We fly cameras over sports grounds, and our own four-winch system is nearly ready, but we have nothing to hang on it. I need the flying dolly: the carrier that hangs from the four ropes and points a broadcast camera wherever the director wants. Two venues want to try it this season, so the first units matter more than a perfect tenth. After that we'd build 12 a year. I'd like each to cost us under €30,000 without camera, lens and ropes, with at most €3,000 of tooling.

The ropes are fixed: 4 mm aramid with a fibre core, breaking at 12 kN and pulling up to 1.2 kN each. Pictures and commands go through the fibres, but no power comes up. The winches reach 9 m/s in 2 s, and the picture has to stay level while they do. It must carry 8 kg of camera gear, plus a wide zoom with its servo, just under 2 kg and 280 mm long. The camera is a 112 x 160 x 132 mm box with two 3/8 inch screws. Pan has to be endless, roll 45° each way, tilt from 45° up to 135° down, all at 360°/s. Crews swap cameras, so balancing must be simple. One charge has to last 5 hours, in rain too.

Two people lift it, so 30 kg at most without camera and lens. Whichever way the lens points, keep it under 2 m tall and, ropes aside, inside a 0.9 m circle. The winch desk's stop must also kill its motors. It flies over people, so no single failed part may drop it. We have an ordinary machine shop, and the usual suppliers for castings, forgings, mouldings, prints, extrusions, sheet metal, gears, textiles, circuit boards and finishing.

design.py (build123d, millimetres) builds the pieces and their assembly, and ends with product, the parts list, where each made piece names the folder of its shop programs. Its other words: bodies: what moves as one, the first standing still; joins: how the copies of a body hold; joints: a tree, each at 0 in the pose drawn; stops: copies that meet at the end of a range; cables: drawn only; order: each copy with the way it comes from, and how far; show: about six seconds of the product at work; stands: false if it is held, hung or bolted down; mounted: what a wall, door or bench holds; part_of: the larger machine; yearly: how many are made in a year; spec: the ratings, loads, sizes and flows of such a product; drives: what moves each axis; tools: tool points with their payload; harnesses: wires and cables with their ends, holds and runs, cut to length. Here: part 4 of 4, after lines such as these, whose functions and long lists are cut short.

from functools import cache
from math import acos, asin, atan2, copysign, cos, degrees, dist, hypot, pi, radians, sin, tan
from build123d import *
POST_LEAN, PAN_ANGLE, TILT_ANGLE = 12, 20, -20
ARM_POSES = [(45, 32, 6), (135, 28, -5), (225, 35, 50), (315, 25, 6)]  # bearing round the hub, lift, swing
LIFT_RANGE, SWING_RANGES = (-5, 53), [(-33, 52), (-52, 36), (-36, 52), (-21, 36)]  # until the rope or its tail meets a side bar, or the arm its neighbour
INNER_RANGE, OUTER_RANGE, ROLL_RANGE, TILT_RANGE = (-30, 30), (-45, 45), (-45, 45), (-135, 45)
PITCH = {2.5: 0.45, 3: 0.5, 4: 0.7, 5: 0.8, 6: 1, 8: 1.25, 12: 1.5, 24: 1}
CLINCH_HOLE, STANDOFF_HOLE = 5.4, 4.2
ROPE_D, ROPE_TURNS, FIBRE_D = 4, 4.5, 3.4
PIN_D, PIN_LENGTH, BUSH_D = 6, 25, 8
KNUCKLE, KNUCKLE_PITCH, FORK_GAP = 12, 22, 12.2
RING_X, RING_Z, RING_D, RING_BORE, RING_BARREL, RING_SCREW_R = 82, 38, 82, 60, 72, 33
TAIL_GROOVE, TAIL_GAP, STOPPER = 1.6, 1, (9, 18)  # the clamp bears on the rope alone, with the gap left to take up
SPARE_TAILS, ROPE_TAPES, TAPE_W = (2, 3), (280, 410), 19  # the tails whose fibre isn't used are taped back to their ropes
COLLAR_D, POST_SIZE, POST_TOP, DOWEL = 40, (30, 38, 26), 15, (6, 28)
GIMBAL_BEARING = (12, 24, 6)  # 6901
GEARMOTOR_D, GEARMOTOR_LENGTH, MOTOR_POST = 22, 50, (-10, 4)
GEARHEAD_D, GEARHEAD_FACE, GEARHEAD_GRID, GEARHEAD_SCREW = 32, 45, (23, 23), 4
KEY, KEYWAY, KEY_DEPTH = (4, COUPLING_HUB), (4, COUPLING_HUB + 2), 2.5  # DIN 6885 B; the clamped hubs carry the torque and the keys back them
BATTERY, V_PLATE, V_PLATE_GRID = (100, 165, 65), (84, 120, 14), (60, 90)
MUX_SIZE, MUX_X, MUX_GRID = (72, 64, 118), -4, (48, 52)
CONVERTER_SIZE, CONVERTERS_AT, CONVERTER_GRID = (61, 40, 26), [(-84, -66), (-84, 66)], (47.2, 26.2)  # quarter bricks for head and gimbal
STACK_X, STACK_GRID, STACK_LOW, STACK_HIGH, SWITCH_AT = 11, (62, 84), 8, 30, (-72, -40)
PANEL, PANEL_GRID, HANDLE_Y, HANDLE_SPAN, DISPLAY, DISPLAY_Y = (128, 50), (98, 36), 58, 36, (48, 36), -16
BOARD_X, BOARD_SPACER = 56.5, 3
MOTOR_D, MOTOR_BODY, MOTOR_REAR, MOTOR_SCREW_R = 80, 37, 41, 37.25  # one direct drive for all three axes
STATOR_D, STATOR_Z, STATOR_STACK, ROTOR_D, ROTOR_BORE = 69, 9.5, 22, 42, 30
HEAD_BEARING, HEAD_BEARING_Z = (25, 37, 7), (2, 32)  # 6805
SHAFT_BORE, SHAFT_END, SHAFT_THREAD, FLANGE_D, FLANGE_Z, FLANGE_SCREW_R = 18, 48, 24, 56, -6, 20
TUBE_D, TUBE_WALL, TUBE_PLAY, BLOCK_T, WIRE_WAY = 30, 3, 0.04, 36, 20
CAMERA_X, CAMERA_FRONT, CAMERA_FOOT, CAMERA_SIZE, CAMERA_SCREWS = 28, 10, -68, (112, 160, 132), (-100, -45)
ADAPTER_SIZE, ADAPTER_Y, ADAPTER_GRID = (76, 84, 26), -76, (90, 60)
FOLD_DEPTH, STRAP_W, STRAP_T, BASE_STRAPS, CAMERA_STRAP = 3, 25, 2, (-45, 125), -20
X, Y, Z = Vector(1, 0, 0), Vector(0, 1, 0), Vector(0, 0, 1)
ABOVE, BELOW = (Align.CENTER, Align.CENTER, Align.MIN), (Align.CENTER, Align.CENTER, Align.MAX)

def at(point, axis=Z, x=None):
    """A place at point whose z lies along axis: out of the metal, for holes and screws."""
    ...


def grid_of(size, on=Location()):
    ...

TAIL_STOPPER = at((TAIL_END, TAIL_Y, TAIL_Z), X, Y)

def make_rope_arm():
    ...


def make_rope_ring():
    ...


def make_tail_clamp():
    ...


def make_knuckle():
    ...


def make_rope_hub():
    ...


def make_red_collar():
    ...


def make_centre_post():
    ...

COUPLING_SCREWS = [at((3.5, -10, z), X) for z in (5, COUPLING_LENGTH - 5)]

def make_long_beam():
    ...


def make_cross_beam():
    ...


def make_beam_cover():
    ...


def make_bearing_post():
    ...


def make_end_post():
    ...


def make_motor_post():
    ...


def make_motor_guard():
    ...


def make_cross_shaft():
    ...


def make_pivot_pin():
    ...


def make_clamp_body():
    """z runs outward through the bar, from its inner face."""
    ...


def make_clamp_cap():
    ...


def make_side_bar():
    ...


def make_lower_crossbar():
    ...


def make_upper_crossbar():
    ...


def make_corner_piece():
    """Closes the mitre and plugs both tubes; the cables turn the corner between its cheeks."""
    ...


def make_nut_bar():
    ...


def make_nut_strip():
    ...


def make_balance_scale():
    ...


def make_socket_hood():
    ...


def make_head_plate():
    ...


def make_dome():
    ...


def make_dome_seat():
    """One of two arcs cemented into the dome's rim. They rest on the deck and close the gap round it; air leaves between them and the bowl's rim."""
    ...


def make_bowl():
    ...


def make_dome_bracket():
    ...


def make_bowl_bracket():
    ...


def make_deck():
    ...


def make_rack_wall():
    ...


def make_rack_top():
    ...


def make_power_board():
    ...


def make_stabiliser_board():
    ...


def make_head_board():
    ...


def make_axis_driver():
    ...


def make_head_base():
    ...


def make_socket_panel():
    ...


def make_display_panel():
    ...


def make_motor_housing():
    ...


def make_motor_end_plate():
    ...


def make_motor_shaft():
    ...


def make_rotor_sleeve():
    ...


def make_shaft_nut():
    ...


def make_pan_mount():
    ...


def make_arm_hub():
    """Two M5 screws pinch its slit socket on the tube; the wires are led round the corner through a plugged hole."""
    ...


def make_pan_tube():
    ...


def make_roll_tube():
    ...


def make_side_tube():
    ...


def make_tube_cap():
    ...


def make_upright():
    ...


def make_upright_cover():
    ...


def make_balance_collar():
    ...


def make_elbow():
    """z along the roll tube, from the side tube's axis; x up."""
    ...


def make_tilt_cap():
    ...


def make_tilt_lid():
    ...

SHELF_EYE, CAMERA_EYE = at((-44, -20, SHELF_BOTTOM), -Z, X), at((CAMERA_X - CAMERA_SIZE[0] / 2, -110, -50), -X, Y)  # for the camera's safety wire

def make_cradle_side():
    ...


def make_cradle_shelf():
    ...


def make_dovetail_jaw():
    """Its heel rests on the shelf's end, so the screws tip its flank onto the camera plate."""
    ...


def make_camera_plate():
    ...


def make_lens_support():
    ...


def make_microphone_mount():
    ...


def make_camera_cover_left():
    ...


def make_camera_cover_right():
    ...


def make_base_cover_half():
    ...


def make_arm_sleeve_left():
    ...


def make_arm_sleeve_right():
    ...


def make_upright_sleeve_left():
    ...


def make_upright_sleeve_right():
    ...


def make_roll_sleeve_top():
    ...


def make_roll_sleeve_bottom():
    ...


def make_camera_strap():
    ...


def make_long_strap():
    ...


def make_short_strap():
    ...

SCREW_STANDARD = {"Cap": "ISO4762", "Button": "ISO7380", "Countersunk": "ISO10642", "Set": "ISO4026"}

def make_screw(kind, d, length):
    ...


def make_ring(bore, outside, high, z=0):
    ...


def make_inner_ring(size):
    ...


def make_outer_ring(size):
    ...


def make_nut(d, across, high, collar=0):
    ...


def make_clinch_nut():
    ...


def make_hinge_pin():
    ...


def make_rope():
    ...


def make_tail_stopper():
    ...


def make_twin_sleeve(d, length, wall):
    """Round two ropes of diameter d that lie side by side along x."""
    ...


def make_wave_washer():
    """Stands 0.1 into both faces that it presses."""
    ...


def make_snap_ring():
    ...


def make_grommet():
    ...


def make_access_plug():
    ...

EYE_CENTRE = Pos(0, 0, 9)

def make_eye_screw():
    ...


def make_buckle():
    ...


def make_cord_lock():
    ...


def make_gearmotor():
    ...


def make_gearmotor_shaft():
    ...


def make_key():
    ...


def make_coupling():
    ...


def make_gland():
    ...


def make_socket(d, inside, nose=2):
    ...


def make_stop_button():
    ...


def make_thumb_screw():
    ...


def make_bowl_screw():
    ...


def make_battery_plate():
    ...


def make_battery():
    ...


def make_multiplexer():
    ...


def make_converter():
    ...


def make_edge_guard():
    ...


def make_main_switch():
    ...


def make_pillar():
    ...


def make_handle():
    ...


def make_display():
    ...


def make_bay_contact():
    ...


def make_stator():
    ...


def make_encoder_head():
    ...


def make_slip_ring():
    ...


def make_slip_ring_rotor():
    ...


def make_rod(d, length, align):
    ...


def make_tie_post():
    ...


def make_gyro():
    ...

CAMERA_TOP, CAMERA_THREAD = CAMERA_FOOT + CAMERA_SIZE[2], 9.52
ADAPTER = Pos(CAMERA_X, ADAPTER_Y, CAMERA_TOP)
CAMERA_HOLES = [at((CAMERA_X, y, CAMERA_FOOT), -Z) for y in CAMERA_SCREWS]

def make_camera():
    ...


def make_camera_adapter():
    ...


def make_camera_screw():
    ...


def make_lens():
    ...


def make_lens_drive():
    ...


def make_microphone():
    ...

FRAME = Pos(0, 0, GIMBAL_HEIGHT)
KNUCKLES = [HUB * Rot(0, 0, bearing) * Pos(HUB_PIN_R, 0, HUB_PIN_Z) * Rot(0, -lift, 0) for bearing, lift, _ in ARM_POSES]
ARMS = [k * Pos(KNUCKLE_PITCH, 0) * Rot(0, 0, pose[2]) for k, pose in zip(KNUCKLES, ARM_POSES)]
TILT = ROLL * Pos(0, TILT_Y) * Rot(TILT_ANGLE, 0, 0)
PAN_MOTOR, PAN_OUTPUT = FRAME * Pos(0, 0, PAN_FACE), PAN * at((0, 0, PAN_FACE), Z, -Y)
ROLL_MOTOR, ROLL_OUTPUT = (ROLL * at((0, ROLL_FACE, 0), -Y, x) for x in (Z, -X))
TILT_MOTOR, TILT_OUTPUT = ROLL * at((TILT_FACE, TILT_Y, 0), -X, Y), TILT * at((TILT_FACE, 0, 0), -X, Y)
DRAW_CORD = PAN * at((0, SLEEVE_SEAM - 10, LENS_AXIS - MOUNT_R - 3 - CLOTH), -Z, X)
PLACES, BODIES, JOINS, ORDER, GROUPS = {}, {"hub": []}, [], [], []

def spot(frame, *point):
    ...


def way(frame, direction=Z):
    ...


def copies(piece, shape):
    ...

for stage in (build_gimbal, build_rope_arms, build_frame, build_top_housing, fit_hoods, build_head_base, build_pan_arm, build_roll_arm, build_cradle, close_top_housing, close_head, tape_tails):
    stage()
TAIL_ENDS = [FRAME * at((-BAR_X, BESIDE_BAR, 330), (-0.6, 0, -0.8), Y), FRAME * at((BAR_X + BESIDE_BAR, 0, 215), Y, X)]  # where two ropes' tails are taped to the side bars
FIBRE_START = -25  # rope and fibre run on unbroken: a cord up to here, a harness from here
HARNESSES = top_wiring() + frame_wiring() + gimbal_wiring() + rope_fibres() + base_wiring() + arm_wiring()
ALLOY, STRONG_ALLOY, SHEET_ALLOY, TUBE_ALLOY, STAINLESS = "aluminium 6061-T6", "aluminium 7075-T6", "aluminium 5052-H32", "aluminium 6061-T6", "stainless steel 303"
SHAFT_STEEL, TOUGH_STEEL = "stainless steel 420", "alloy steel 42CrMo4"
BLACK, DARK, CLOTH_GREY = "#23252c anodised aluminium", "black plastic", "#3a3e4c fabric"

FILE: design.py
MADE = [
    (STRONG_ALLOY, BLACK, ["Rope arm", "Rope ring", "Tail clamp", "Rope hub", "Long beam", "Cross beam", "Bearing post", "End post", "Motor post"]),
    (STRONG_ALLOY, "#d01c32 anodised aluminium", ["Red collar"]),
    (STRONG_ALLOY, "aluminium", ["Centre post", "Nut bar", "Nut strip", "Shaft nut"]),
    (TOUGH_STEEL, "nickel steel", ["Knuckle"]),
    (STAINLESS, "stainless steel", ["Motor shaft", "Rotor sleeve"]),
    (SHAFT_STEEL, "stainless steel", ["Cross shaft", "Pivot pin"]),
    (ALLOY, BLACK, ["Clamp body", "Clamp cap", "Side bar", "Lower crossbar", "Upper crossbar", "Corner piece", "Head plate", "Head base", "Motor housing", "Motor end plate", "Pan mount", "Arm hub", "Pan tube", "Roll tube",
                    "Side tube", "Tube cap", "Upright", "Balance collar", "Elbow", "Tilt cap", "Tilt lid", "Cradle side", "Cradle shelf", "Dovetail jaw", "Camera plate", "Lens support"]),
    (SHEET_ALLOY, BLACK, ["Beam cover", "Motor guard", "Deck", "Socket panel", "Display panel", "Upright cover"]),
    (SHEET_ALLOY, "#5a3438 anodised aluminium", ["Rack wall", "Rack top", "Dome bracket", "Bowl bracket"]),
    ("ABS", "#343950 plastic", ["Dome"]),
    ("ABS", DARK, ["Bowl", "Dome seat"]),
    ("ABS", "white plastic", ["Balance scale"]),
    ("PA12", DARK, ["Socket hood", "Microphone mount"]),
    ("FR4", "green plastic", ["Power board", "Stabiliser board", "Head board", "Axis driver"]),
    ("fabric", CLOTH_GREY, ["Camera cover left", "Camera cover right", "Base cover half", "Arm sleeve left", "Arm sleeve right", "Upright sleeve left", "Upright sleeve right", "Roll sleeve top", "Roll sleeve bottom",
                            "Camera strap", "Long strap", "Short strap"]),
]


def threads(d, length, places=(Pos(),), male=False, pitch=None):
    return [{"male": male, "d": d, "pitch": pitch or PITCH[d], "from": spot(p), "to": spot(p, 0, 0, -length)} for p in places]


def bought(name, finish=None, grams=None, threaded=None, **more):
    return {key: value for key, value in {"bought": name, "finish": finish, "grams": grams, "threads": threaded, **more}.items() if value}


GEARMOTOR = "sealed DC gear motor 22 mm 18 V 20 W, IP65, potted leads, on a 32 mm planetary gearhead 625:1 for 10 N m, 14 N m peak, keyed 12 mm shaft, with motor encoder and absolute angle sensor at the output"
FRAMELESS = "frameless brushless torque motor 69 x 22, 0.48 N m/A, 24 V, 3.1 A rated, 8 A peak"
ENCODER = "absolute magnetic ring encoder 30 x 36, 17 bit, SPI, 3.3 V"
SLIP_RING = "capsule slip ring 16 mm: 4 rings of 10 A, 2 signal rings, 1 HD-SDI channel"
BOUGHT = {
    "Hinge pin": bought("ISO 7379 shoulder screw 6 x 25, M5, stainless", "stainless steel", 9, threads(5, 9.5, [Pos(0, 0, -PIN_LENGTH)], True)),
    "Lock nut": bought("ISO7040 M5", "stainless steel"),
    "Tail nut": bought("ISO10511 M4", "stainless steel"),
    "Hinge bush": bought(f"ISO 3547 wrapped bush {PIN_D} x {BUSH_D} x {KNUCKLE}, bronze lined with PTFE", "bronze", 2),
    "Dowel": bought(f"ISO2338 {DOWEL[0]}x{DOWEL[1]}", "stainless steel"),
    "Washer": bought("ISO7089 M8", "stainless steel"),
    "Clinch nut": bought("CLINCH M4", "stainless steel"),
    "Insert": bought("INSERT M3x4", "brass"),
    "Standoff": bought(f"STANDOFF M3x{STACK_LOW}", "stainless steel"),
    "Balance stud": bought("ROD M6x85", "stainless steel"),
    "Balance nut": bought("ISO4032 M6", "stainless steel"),
    "Gland": bought("GLAND M12", DARK),
    "Gimbal bearing inner": bought("BEARING 6901"),
    "Gimbal bearing outer": bought("BEARING 6901"),
    "Head bearing inner": bought("BEARING 6805"),
    "Head bearing outer": bought("BEARING 6805"),
    "Rope": bought("aramid rope 4 mm, 12 kN, with fibre core: the turns on the ring and the clamped tail", "#a9abb0 fabric", 18, material="fabric"),
    "Tail stopper": bought("stop sleeve for 4 mm fibre rope, potted on with resin", BLACK, 2),
    "Rope tape": bought(f"cloth tape {TAPE_W} mm, wound on", "black fabric", 1, material="fabric"),
    "Gearmotor": bought(GEARMOTOR, "#33353b paint", 290, threads(GEARHEAD_SCREW, 6, grid_of(GEARHEAD_GRID, at((0, 0, MOTOR_POST[1]), -Z, X)))),
    "Gearmotor shaft": bought(GEARMOTOR, "stainless steel", 12),
    "Coupling": bought("Oldham coupling 30 x 28 with steel clamp hubs and bronze slider, 20 N m, bores 12 with 4 mm keyways, takes 0.3 mm offset and 2 degrees", "blackened steel", 110,
                       threads(4, 10, [s * Pos(0, 0, -4) for s in COUPLING_SCREWS])),
    "Key": bought(f"parallel key DIN 6885 B {KEY[0]} x {KEY[0]} x {KEY[1]}, C45", "steel", 0.8),
    "Fibre coupler": bought("sealed LC fibre feed-through M12 x 1", "#1f8f8a plastic", 6, threads(12, 12, male=True, pitch=1)),
    "Gimbal socket": bought("push-pull panel socket, 16 pins, 3 A, M12 x 1", "chrome", 8, threads(12, 12, male=True, pitch=1)),
    "Stop button": bought("latching stop button M12 x 1, IP67, break contact 30 V 3 A", "red plastic", 8, threads(12, 12, male=True, pitch=1)),
    "Power socket": bought("push-pull panel socket, 2 pins, 20 A, M12 x 1", "chrome", 6, threads(12, 10, male=True, pitch=1)),
    "Data socket": bought("push-pull panel socket, 3 pins, M12 x 1", "chrome", 6, threads(12, 10, male=True, pitch=1)),
    "Video socket": bought("BNC panel socket 75 ohm, 3/8-32", "chrome", 9, threads(9.5, 8, male=True, pitch=0.8)),
    "Socket nut": bought("panel nut M12 x 1", "chrome", 1.5, threads(12, 2.5, [Pos(0, 0, 2.5)], pitch=1)),
    "Video socket nut": bought("panel nut 3/8-32", "chrome", 1.5, threads(9.5, 2.5, [Pos(0, 0, 2.5)], pitch=0.8)),
    "Thumb screw": bought("DIN 653 knurled screw M4 x 10, stainless, with a nylon locking patch", "blackened steel", 6, threads(4, 10, male=True)),
    "Bowl screw": bought("flanged button screw M4 x 8, head 12, stainless", "blackened steel", 2, threads(4, 8, male=True)),
    "Battery": bought("V-mount lithium-ion battery 14.4 V 360 Wh 20 A with protection circuit and thermistor", "#3b3d44 plastic", 1800),  # three balance the head
    "Battery plate": bought("V-mount battery plate with spring latch and leads, 20 A", DARK, 110, threads(3, 8, grid_of(V_PLATE_GRID, at((0, 0, -V_PLATE[2]), -Z, X)))),
    "Multiplexer": bought("fibre multiplexer for HD-SDI video and two RS-485 links, with a relay contact that the far end holds closed, 11 to 17 V 12 W", "#2a2c31 paint", 450, threads(4, 8, grid_of(MUX_GRID, at((0, 0, 0), -Z, X)))),
    "Converter": bought("step-up converter, quarter brick with terminals, 10 to 18 V in, 24 V out, shuts down over 17 A", "aluminium", 130, threads(3, 8, grid_of(CONVERTER_GRID, at((0, 0, 0), -Z, X)))),
    "Edge guard": bought("rubber edging strip for a cable slot", "black rubber", 1, material="rubber"),
    "Main switch": bought("snap-in rocker switch 18 V 16 A", "red plastic", 5),
    "Pillar": bought("hexagon spacer M3 x 30, male and female", "brass", 6, threads(3, 6, male=True) + threads(3, 8, [Pos(0, 0, STACK_HIGH)])),
    "Board spacer": bought("spacer sleeve 3.2 x 6 x 3", "aluminium", 0.2),
    "Handle": bought("panel guard handle 36 mm, M3", "chrome", 14, threads(3, 8, [at((0, s * HANDLE_SPAN / 2, 0), -Z) for s in (1, -1)])),
    "Display": bought("status display 2 inch, I2C, 3.3 V 0.1 W", "#6d6470 plastic", 18),  # read at set-up, before the rain cover goes on
    "Bay contact": bought("blanking block for an unused battery bay", "#e0702a plastic", 8),  # the contacts for the head's own packs, which the dolly doesn't use; left unwired
    "Stator": bought(FRAMELESS, "copper", 255),
    "Rotor": bought(FRAMELESS, "steel", 85),
    "Encoder head": bought(ENCODER, DARK, 4),
    "Encoder ring": bought(ENCODER, "blackened steel", 9),
    "Slip ring": bought(SLIP_RING, DARK, 32),
    "Slip ring rotor": bought(SLIP_RING, "brass", 8),
    "Drive bush": bought("rubber bush 10 x 18 x 7", "black rubber", 2, material="rubber"),
    "Wave washer": bought("wave spring washer 31.5 x 36.5 x 0.3 for bearing preload, 2 mm free, 100 N at 1 mm", "steel", 0.7, flexible=True),
    "Snap ring": bought("external circlip DIN 5417 SP 80, spring steel", "blackened steel", 16, flexible=True),
    "Grommet": bought("rubber grommet 4.5 x 8 for a 5 mm wall", "black rubber", 0.5, material="rubber"),
    "Access plug": bought(f"rubber blanking plug {WIRE_WAY} mm", "black rubber", 1.5, material="rubber"),
    "Eye screw": bought("eye screw M5 x 10, stainless", "stainless steel", 6, threads(5, 10, male=True)),
    "Buckle": bought(f"side-release buckle {STRAP_W} mm", DARK, 7, material="POM"),
    "Cord lock": bought("sprung cord lock", DARK, 1.5, material="POM"),
    "Tie post": bought("self-adhesive stand-off mount for a cable tie", DARK, 1, material="PA6"),
    "Gyro": bought("three-axis gyro and accelerometer unit, CAN with terminator, 9 to 36 V 0.5 W", "#2a2c31 paint", 30),
    "Camera": bought("2/3 inch broadcast box camera 11 to 17 V 36 W", "#4a4d55 paint", 3000, threads(CAMERA_THREAD, 9, CAMERA_HOLES, pitch=1.59) + threads(4, 8, grid_of(ADAPTER_GRID, ADAPTER)) + threads(5, 12, [CAMERA_EYE]), prop=True),
    "Camera eye": bought("eye screw M5 x 10, stainless, left on the camera", "stainless steel", 6, threads(5, 10, male=True), prop=True),
    "Camera adapter": bought("docking power, control and audio adapter for the camera, 24 V in, 12 V out, 8 W, commanded by CAN, with a loop-through socket", "#2a2c31 paint", 1150, prop=True),
    "Camera screw": bought("camera screw 3/8-16 UNC x 12", "stainless steel", 12, threads(CAMERA_THREAD, 12, male=True, pitch=1.59), prop=True),
    "Adapter screw": bought("ISO7380 M4x8", "blackened steel", prop=True),
    "Lens": bought("2/3 inch wide zoom lens 14 x 4.3 with hood and B4 breech-lock clamp", DARK, 1550),
    "Lens drive": bought("servo unit for zoom, focus and iris, 12 V 4 W", DARK, 300),
    "Microphone": bought("short shotgun microphone with windshield", "#2c2e35 fabric", 130),
}
FASTENERS = {name: bought(f"{SCREW_STANDARD[name.split()[0]]} {name.split()[-1]}", "stainless steel") for name in PLACES if " screw M" in name}
PIECES = {name: {"folder": name.lower().replace(" ", "_"), "material": material, "finish": finish} for material, finish, names in MADE for name in names}
PIECES["Motor shaft"]["threads"] = threads(SHAFT_THREAD, 7.5, [Pos(0, 0, SHAFT_END)], True)
PIECES["Shaft nut"]["threads"] = threads(SHAFT_THREAD, 9, [Pos(0, 0, SHAFT_END)])


def hinge(name, on, moves, frame, axis, limits=None, drawn=0, **more):
    span = {"range": [end - drawn for end in limits]} if limits else {}
    return {"name": name, "type": "hinge", "on": on, "moves": moves, "at": spot(frame), "axis": way(frame, axis), **span, **more}


def cord(d, finish, *points):
    return {"d": d, "finish": finish, "through": [[body, spot(frame, *point), way(frame, Vector(direction).normalized())] for body, frame, point, direction in points]}


ROPE_SHOWN = 700  # each rope goes on to its corner pulley and winch
ROPES = [cord(ROPE_D, "#a9abb0 fabric", (f"arm {k}", arm, (RING_X, 0, 0), X), (f"arm {k}", arm, (ROPE_SHOWN, 0, 0), X)) for k, arm in enumerate(ARMS, 1)]
SLACK = {1: [("frame", FRAME, (70, 110, 335), (-1, -0.4, 0.4)), ("frame", TAIL_ENDS[0], (0, 0, FIBRE_START), Z)],
         4: [("frame", FRAME, (232, -138, 150), (1, -0.1, 0)), ("frame", FRAME, (262, -85, 175), (-0.5, 1, 0.6)), ("frame", TAIL_ENDS[1], (0, 0, FIBRE_START), Z)]}  # of the two ropes that carry fibre
SLACK |= {k: [(f"arm {k}", ARMS[k - 1], (x, 0, ROPE_D), X) for x in (ROPE_TAPES[0] - TAPE_W, *ROPE_TAPES, ROPE_TAPES[1] + TAPE_W)] for k in SPARE_TAILS}
TAILS = [cord(ROPE_D, "#a9abb0 fabric", (f"arm {k}", arm * TAIL_STOPPER, (0, 0, STOPPER[1]), Z), *SLACK[k]) for k, arm in enumerate(ARMS, 1)]
# Two turns through the rings catch an arm whose knuckle or pin should part. Below them the hub's four M5 screws bear 40 kN against the dolly's 0.33 kN.
SAFETY_LOOP = cord(3, "steel", *[(f"arm {n % 4 + 1}", ARMS[n % 4], (RING_X, 8, RING_Z - 12 * (n // 4 % 2)), Y) for n in range(9)])
CAMERA_WIRE = cord(3, "steel", ("cradle", TILT * SHELF_EYE * EYE_CENTRE, (0, 0, 0), Y), ("cradle", TILT, (-40, -80, -92), (0, -1, 0.4)), ("cradle", TILT * CAMERA_EYE * EYE_CENTRE, (0, 0, 0), -Y))
SLEEVE_CORD = cord(2.5, "black fabric", *[("pan arm", DRAW_CORD, (0, 0, z), Z) for z in (0, 42)])

if __name__ == "__main__":
    assembly = Compound(children=[
        *copies("Centre post", make_centre_post()),  # Centre post
        *copies("Cross shaft", make_cross_shaft()),  # Cross shaft
        *copies("Dowel", make_rod(*DOWEL, ABOVE)),  # Dowel
        *copies("Red collar", make_red_collar()),  # Red collar
        *copies("Rope hub", make_rope_hub()),  # Rope hub
        *copies("Bearing post", make_bearing_post()),  # Bearing post
        *copies("Gimbal bearing outer", make_outer_ring(GIMBAL_BEARING)),  # Gimbal bearing outer
        *copies("Gimbal bearing inner", make_inner_ring(GIMBAL_BEARING)),  # Gimbal bearing inner
        *copies("Cross beam", make_cross_beam()),  # Cross beam
        *copies("Long beam", make_long_beam()),  # Long beam
        *copies("Beam cover", make_beam_cover()),  # Beam cover
        *copies("Gland", make_gland()),  # Gland
        *copies("Motor post", make_motor_post()),  # Motor post
        *copies("Gearmotor", make_gearmotor()),  # Gearmotor
        *copies("Gearmotor shaft", make_gearmotor_shaft()),  # Gearmotor shaft
        *copies("Motor guard", make_motor_guard()),  # Motor guard
        *copies("Coupling", make_coupling()),  # Coupling
        *copies("Key", make_key()),  # Key
        *copies("Clamp body", make_clamp_body()),  # Clamp body
        *copies("Pivot pin", make_pivot_pin()),  # Pivot pin
        *copies("Knuckle", make_knuckle()),  # Knuckle
        *copies("Hinge pin", make_hinge_pin()),  # Hinge pin
        *copies("Lock nut", make_nut(5, 8, 4.7, 1.5)),  # Lock nut
        *copies("Rope arm", make_rope_arm()),  # Rope arm
        *copies("Rope ring", make_rope_ring()),  # Rope ring
        *copies("Rope", make_rope()),  # Rope
        *copies("Tail clamp", make_tail_clamp()),  # Tail clamp
        *copies("Side bar", make_side_bar()),  # Side bar
        *copies("Nut strip", make_nut_strip()),  # Nut strip
        *copies("Balance scale", make_balance_scale()),  # Balance scale
        *copies("Clamp cap", make_clamp_cap()),  # Clamp cap
        *copies("Lower crossbar", make_lower_crossbar()),  # Lower crossbar
        *copies("Nut bar", make_nut_bar()),  # Nut bar
        *copies("Corner piece", make_corner_piece()),  # Corner piece
        *copies("Upper crossbar", make_upper_crossbar()),  # Upper crossbar
        *copies("Clinch nut", make_clinch_nut()),  # Clinch nut
        *copies("Edge guard", make_edge_guard()),  # Edge guard
        *copies("Head plate", make_head_plate()),  # Head plate
        *copies("Deck", make_deck()),  # Deck
        *copies("Bowl bracket", make_bowl_bracket()),  # Bowl bracket
        *copies("Rack wall", make_rack_wall()),  # Rack wall
        *copies("Battery plate", make_battery_plate()),  # Battery plate
        *copies("Multiplexer", make_multiplexer()),  # Multiplexer
        *copies("Converter", make_converter()),  # Converter
        *copies("Tie post", make_tie_post()),  # Tie post
        *copies("Dome bracket", make_dome_bracket()),  # Dome bracket
        *copies("Rack top", make_rack_top()),  # Rack top
        *copies("Standoff", make_ring(3, STANDOFF_HOLE, STACK_LOW)),  # Standoff
        *copies("Main switch", make_main_switch()),  # Main switch
        *copies("Stabiliser board", make_stabiliser_board()),  # Stabiliser board
        *copies("Pillar", make_pillar()),  # Pillar
        *copies("Power board", make_power_board()),  # Power board
        *copies("Socket hood", make_socket_hood()),  # Socket hood
        *copies("Fibre coupler", make_socket(12, 12)),  # Fibre coupler
        *copies("Socket nut", make_nut(12, 14, 2.5)),  # Socket nut
        *copies("Gimbal socket", make_socket(12, 12)),  # Gimbal socket
        *copies("Stop button", make_stop_button()),  # Stop button
        *copies("Head base", make_head_base()),  # Head base
        *copies("Pan mount", make_pan_mount()),  # Pan mount
        *copies("Motor housing", make_motor_housing()),  # Motor housing
        *copies("Head bearing outer", make_outer_ring(HEAD_BEARING)),  # Head bearing outer
        *copies("Head bearing inner", make_inner_ring(HEAD_BEARING)),  # Head bearing inner
        *copies("Stator", make_stator()),  # Stator
        *copies("Motor shaft", make_motor_shaft()),  # Motor shaft
        *copies("Rotor sleeve", make_rotor_sleeve()),  # Rotor sleeve
        *copies("Rotor", make_ring(ROTOR_BORE, ROTOR_D, STATOR_STACK, STATOR_Z)),  # Rotor
        *copies("Motor end plate", make_motor_end_plate()),  # Motor end plate
        *copies("Shaft nut", make_shaft_nut()),  # Shaft nut
        *copies("Encoder ring", make_ring(ROTOR_BORE, 36, 5, MOTOR_REAR + 1)),  # Encoder ring
        *copies("Encoder head", make_encoder_head()),  # Encoder head
        *copies("Drive bush", make_ring(9.7, SHAFT_BORE + 0.4, 7)),  # Drive bush
        *copies("Slip ring", make_slip_ring()),  # Slip ring
        *copies("Slip ring rotor", make_slip_ring_rotor()),  # Slip ring rotor
        *copies("Board spacer", make_ring(3.2, 6, BOARD_SPACER)),  # Board spacer
        *copies("Head board", make_head_board()),  # Head board
        *copies("Axis driver", make_axis_driver()),  # Axis driver
        *copies("Bay contact", make_bay_contact()),  # Bay contact
        *copies("Socket panel", make_socket_panel()),  # Socket panel
        *copies("Power socket", make_socket(12, 10)),  # Power socket
        *copies("Data socket", make_socket(12, 10)),  # Data socket
        *copies("Video socket", make_socket(9.5, 8, 10)),  # Video socket
        *copies("Video socket nut", make_nut(9.5, 12.7, 2.5)),  # Video socket nut
        *copies("Handle", make_handle()),  # Handle
        *copies("Display", make_display()),  # Display
        *copies("Display panel", make_display_panel()),  # Display panel
        *copies("Washer", make_ring(8.4, 16, 1.6)),  # Washer
        *copies("Arm hub", make_arm_hub()),  # Arm hub
        *copies("Pan tube", make_pan_tube()),  # Pan tube
        *copies("Balance collar", make_balance_collar()),  # Balance collar
        *copies("Upright", make_upright()),  # Upright
        *copies("Balance stud", make_rod(6, 85, BELOW)),  # Balance stud
        *copies("Balance nut", make_nut(6, 10, 5.2)),  # Balance nut
        *copies("Tube cap", make_tube_cap()),  # Tube cap
        *copies("Roll tube", make_roll_tube()),  # Roll tube
        *copies("Elbow", make_elbow()),  # Elbow
        *copies("Side tube", make_side_tube()),  # Side tube
        *copies("Tilt cap", make_tilt_cap()),  # Tilt cap
        *copies("Cradle side", make_cradle_side()),  # Cradle side
        *copies("Cradle shelf", make_cradle_shelf()),  # Cradle shelf
        *copies("Gyro", make_gyro()),  # Gyro
        *copies("Camera plate", make_camera_plate()),  # Camera plate
        *copies("Lens support", make_lens_support()),  # Lens support
        *copies("Camera", make_camera()),  # Camera
        *copies("Lens", make_lens()),  # Lens
        *copies("Camera screw", make_camera_screw()),  # Camera screw
        *copies("Lens drive", make_lens_drive()),  # Lens drive
        *copies("Camera adapter", make_camera_adapter()),  # Camera adapter
        *copies("Adapter screw", make_screw("Button", 4, 8)),  # Adapter screw
        *copies("Dovetail jaw", make_dovetail_jaw()),  # Dovetail jaw
        *copies("Microphone mount", make_microphone_mount()),  # Microphone mount
        *copies("Insert", make_ring(3, 4, 4, -4)),  # Insert
        *copies("Microphone", make_microphone()),  # Microphone
        *copies("Bowl", make_bowl()),  # Bowl
        *copies("Battery", make_battery()),  # Battery
        *copies("Dome", make_dome()),  # Dome
        *copies("Thumb screw", make_thumb_screw()),  # Thumb screw
        *copies("Upright cover", make_upright_cover()),  # Upright cover
        *copies("Tilt lid", make_tilt_lid()),  # Tilt lid
        *copies("Upright sleeve left", make_upright_sleeve_left()),  # Upright sleeve left
        *copies("Upright sleeve right", make_upright_sleeve_right()),  # Upright sleeve right
        *copies("Arm sleeve left", make_arm_sleeve_left()),  # Arm sleeve left
        *copies("Arm sleeve right", make_arm_sleeve_right()),  # Arm sleeve right
        *copies("Roll sleeve top", make_roll_sleeve_top()),  # Roll sleeve top
        *copies("Roll sleeve bottom", make_roll_sleeve_bottom()),  # Roll sleeve bottom
        *copies("Camera cover left", make_camera_cover_left()),  # Camera cover left
        *copies("Camera cover right", make_camera_cover_right()),  # Camera cover right
        *copies("Base cover half", make_base_cover_half()),  # Base cover half
        *copies("Long strap", make_long_strap()),  # Long strap
        *copies("Short strap", make_short_strap()),  # Short strap
        *copies("Camera strap", make_camera_strap()),  # Camera strap
        *copies("End post", make_end_post()),  # End post
        *copies("Grommet", make_grommet()),  # Grommet
        *copies("Hinge bush", make_ring(PIN_D, BUSH_D + 0.03, KNUCKLE, -KNUCKLE)),  # Hinge bush
        *copies("Tail nut", make_nut(4, 7, 3.2, 1.8)),  # Tail nut
        *copies("Tail stopper", make_tail_stopper()),  # Tail stopper
        *copies("Rope tape", make_twin_sleeve(ROPE_D, TAPE_W, 1.5)),  # Rope tape
        *copies("Dome seat", make_dome_seat()),  # Dome seat
        *copies("Bowl screw", make_bowl_screw()),  # Bowl screw
        *copies("Wave washer", make_wave_washer()),  # Wave washer
        *copies("Snap ring", make_snap_ring()),  # Snap ring
        *copies("Access plug", make_access_plug()),  # Access plug
        *copies("Eye screw", make_eye_screw()),  # Eye screw
        *copies("Camera eye", make_eye_screw()),  # Camera eye
        *copies("Buckle", make_buckle()),  # Buckle
        *copies("Cord lock", make_cord_lock()),  # Cord lock
        *copies("Button screw M3x10", make_screw("Button", 3, 10)),  # Button screw M3x10
        *copies("Button screw M3x12", make_screw("Button", 3, 12)),  # Button screw M3x12

        *copies("Button screw M3x16", make_screw("Button", 3, 16)),  # Button screw M3x16
        *copies("Button screw M3x6", make_screw("Button", 3, 6)),  # Button screw M3x6
        *copies("Button screw M3x8", make_screw("Button", 3, 8)),  # Button screw M3x8
        *copies("Button screw M4x12", make_screw("Button", 4, 12)),  # Button screw M4x12
        *copies("Button screw M4x25", make_screw("Button", 4, 25)),  # Button screw M4x25
        *copies("Button screw M4x8", make_screw("Button", 4, 8)),  # Button screw M4x8
        *copies("Button screw M5x12", make_screw("Button", 5, 12)),  # Button screw M5x12
        *copies("Cap screw M2.5x5", make_screw("Cap", 2.5, 5)),  # Cap screw M2.5x5
        *copies("Cap screw M2.5x6", make_screw("Cap", 2.5, 6)),  # Cap screw M2.5x6
        *copies("Cap screw M3x20", make_screw("Cap", 3, 20)),  # Cap screw M3x20
        *copies("Cap screw M3x30", make_screw("Cap", 3, 30)),  # Cap screw M3x30
        *copies("Cap screw M4x10", make_screw("Cap", 4, 10)),  # Cap screw M4x10
        *copies("Cap screw M4x12", make_screw("Cap", 4, 12)),  # Cap screw M4x12
        *copies("Cap screw M4x16", make_screw("Cap", 4, 16)),  # Cap screw M4x16
        *copies("Cap screw M4x20", make_screw("Cap", 4, 20)),  # Cap screw M4x20
        *copies("Cap screw M4x35", make_screw("Cap", 4, 35)),  # Cap screw M4x35
        *copies("Cap screw M4x6", make_screw("Cap", 4, 6)),  # Cap screw M4x6
        *copies("Cap screw M4x8", make_screw("Cap", 4, 8)),  # Cap screw M4x8
        *copies("Cap screw M5x16", make_screw("Cap", 5, 16)),  # Cap screw M5x16
        *copies("Cap screw M5x20", make_screw("Cap", 5, 20)),  # Cap screw M5x20
        *copies("Cap screw M5x25", make_screw("Cap", 5, 25)),  # Cap screw M5x25
        *copies("Cap screw M5x40", make_screw("Cap", 5, 40)),  # Cap screw M5x40
        *copies("Cap screw M5x8", make_screw("Cap", 5, 8)),  # Cap screw M5x8
        *copies("Cap screw M8x20", make_screw("Cap", 8, 20)),  # Cap screw M8x20
        *copies("Countersunk screw M4x8", make_screw("Countersunk", 4, 8)),  # Countersunk screw M4x8
        *copies("Set screw M3x6", make_screw("Set", 3, 6)),  # Set screw M3x6
        *copies("Set screw M4x10", make_screw("Set", 4, 10)),  # Set screw M4x10
        *copies("Set screw M5x8", make_screw("Set", 5, 8)),  # Set screw M5x8
    ])

product = {
    "name": "Cable-suspended stadium camera dolly",
    "yearly": 12,
    "part_of": "four-winch stadium camera system",
    "stands": False,
    "mounted": ["Rope hub-1"],  # it hangs by its four rope rings; in flight the hub leans and the frame stays upright
    "pieces": PIECES | BOUGHT | FASTENERS,
    "bodies": BODIES,
    "joins": JOINS,
    "joints": [
        hinge("inner gimbal", "hub", "cross", FRAME, Y, INNER_RANGE, -POST_LEAN),
        hinge("outer gimbal", "cross", "frame", FRAME, X, OUTER_RANGE),
        hinge("pan", "frame", "pan arm", PAN_MOTOR, Z),
        hinge("roll", "pan arm", "roll arm", ROLL_MOTOR, -Z, ROLL_RANGE),
        hinge("tilt", "roll arm", "cradle", TILT_MOTOR, -Z, TILT_RANGE, TILT_ANGLE),
        # Each arm lies in line with its taut rope, which pulls with 100 to 1,200 N.
        *[hinge(f"lift {k}", "hub", f"knuckle {k}", frame, -Y, LIFT_RANGE, pose[1], holds_by="load") for k, (frame, pose) in enumerate(zip(KNUCKLES, ARM_POSES), 1)],
        *[hinge(f"swing {k}", f"knuckle {k}", f"arm {k}", frame, Z, SWING_RANGES[k - 1], pose[2], holds_by="load") for k, (frame, pose) in enumerate(zip(ARMS, ARM_POSES), 1)],
    ],
    "stops": [{"joint": joint, "at": end - drawn, "between": [f"Cap screw M5x8-{k + 1}", f"Cap screw M4x6-{2 * k + n}"]}
              for k, (joint, limits, drawn) in enumerate((("roll", ROLL_RANGE, 0), ("tilt", TILT_RANGE, TILT_ANGLE))) for n, end in enumerate(limits, 1)],
    # Gimbal: each gear motor gives 14.6 mN m/A x 625 x 0.7, at 1.6 A rated and 2.13 A peak; full speed under load takes 19.3 V of the 24. Two drive each axis, and "by" names one of them
    # Head: 0.48 N m/A at 3.1 A rated and 8 A peak, from 24 V. With the frame upright, 4.5 m/s2 asks 1.7 N m of pan at most, for the 2 s to full speed.
    "drives": [
        {"joint": "inner gimbal", "by": ["Gearmotor-3", "Gearmotor shaft-3"], "rated": 20, "peak": 27, "speed": 80},
        {"joint": "outer gimbal", "by": ["Gearmotor-1", "Gearmotor shaft-1"], "rated": 20, "peak": 27, "speed": 80},
        *[{"joint": joint, "by": [f"Stator-{k}", f"Rotor-{k}"], "rated": 1.5, "peak": 3.8, "speed": 360} for k, joint in enumerate(("pan", "roll", "tilt"), 1)],
    ],
    "tools": [{"on": "Camera plate-1", "at": spot(TILT, CAMERA_X, -39, 10), "payload_kg": 8}],  # behind the tilt axis, where a camera balances lens and cradle
    # Rails
    #   BAT        11 to 16.8 V   three batteries, each through a 20 A fuse and an ideal diode; 19 A at 14.4 V and 26 A at 11 V with every drive at its rating, 57 A with all at their peak
    #   VMUX       3 A fuse       BAT through the main switch (Power board J4); feeds the multiplexer (J7) and the relay's coil
    #   COIL       0.1 A          VMUX through the stop button (J8, Stop lead) and the multiplexer's contact, which the winches' stop circuit holds closed
    #   VSW        40 A           BAT through the relay K1, which cuts all drives; fused as HEAD_IN (30 A, J5) and GIMBAL_IN (20 A, J6)
    #   VGIMBAL    24 V, 17 A     Converter-2, Stabiliser supply; 5.2 A rated, 8.5 A peak
    #   VHEAD      24 V, 17 A     Converter-1, Head supply, Base supply; 5.3 A rated, 16.1 A peak; fused on the Head board as VM (drives, 10 A slow) and VCAM (camera, lens and gyro, 5 A)
    #   +3V3       3.3 V, 2 A     a regulator on each controller and driver board
    # Motors and sensors; no axis has a brake, and there is no fan
    #   Gearmotor-1 to 4                        Stabiliser board U5 to U8 (2.13 A each) and J3, Gimbal feed, Gimbal loop; the encoders and absolute angle sensors of 1 and 3 are read
    #   Frame gyro                              Stabiliser board U4
    #   Stator-1, Encoder head-1 (pan)          Axis driver-1 (8 A) J3 and J4, Pan motor lead, Pan encoder lead
    #   Stator-2, Encoder head-2 (roll)         Axis driver-2 (8 A) J3 and J4, Roll motor lead, Roll encoder lead
    #   Stator-3, Encoder head-3 (tilt)         Axis driver-3 (8 A) J3 and J4, Head arm
    #   Camera, lens drive, microphone          VCAM and CAN from Axis driver-2 J2 by Head arm to the adapter, then Lens lead and Microphone lead; video by the slip ring, Base video and Head video to the multiplexer
    #   Camera gyro                             VCAM and CAN from the adapter, Gyro lead
    "cables": ROPES + TAILS + [SAFETY_LOOP, CAMERA_WIRE, SLEEVE_CORD],
    "harnesses": HARNESSES,
    "order": ORDER,
    "show": [
        {"move": {"pan": 150, "tilt": 10}, "seconds": 1.5},
        {"move": {"tilt": -70, "pan": 200}, "seconds": 1},
        {"move": {"inner gimbal": 18, "outer gimbal": 20, "roll": -20, "tilt": 30}, "seconds": 1.2},
        {"move": {"inner gimbal": -10, "outer gimbal": -20, "roll": 25, "tilt": -15, "pan": 280}, "seconds": 1.3},
        {"move": {"inner gimbal": 0, "outer gimbal": 0, "roll": 0, "tilt": 0, "pan": 360}, "seconds": 1.2},
    ],
    "spec": {
        "grams": 25850,
        "volts": 14.4, "watts": 190, "run_hours": 5,  # camera and multiplexer, and the drives at 60 % of their rated power; 90 % of 1,080 Wh
        "loads": [{"on": f"Rope ring-{k}", "newtons": 1200, "way": way(arm, X), "at": spot(arm, RING_X, 0, 0)} for k, arm in enumerate(ARMS, 1)] + [{"on": "Camera plate-1", "newtons": 120, "way": [0, 0, -1]}],
    },
}
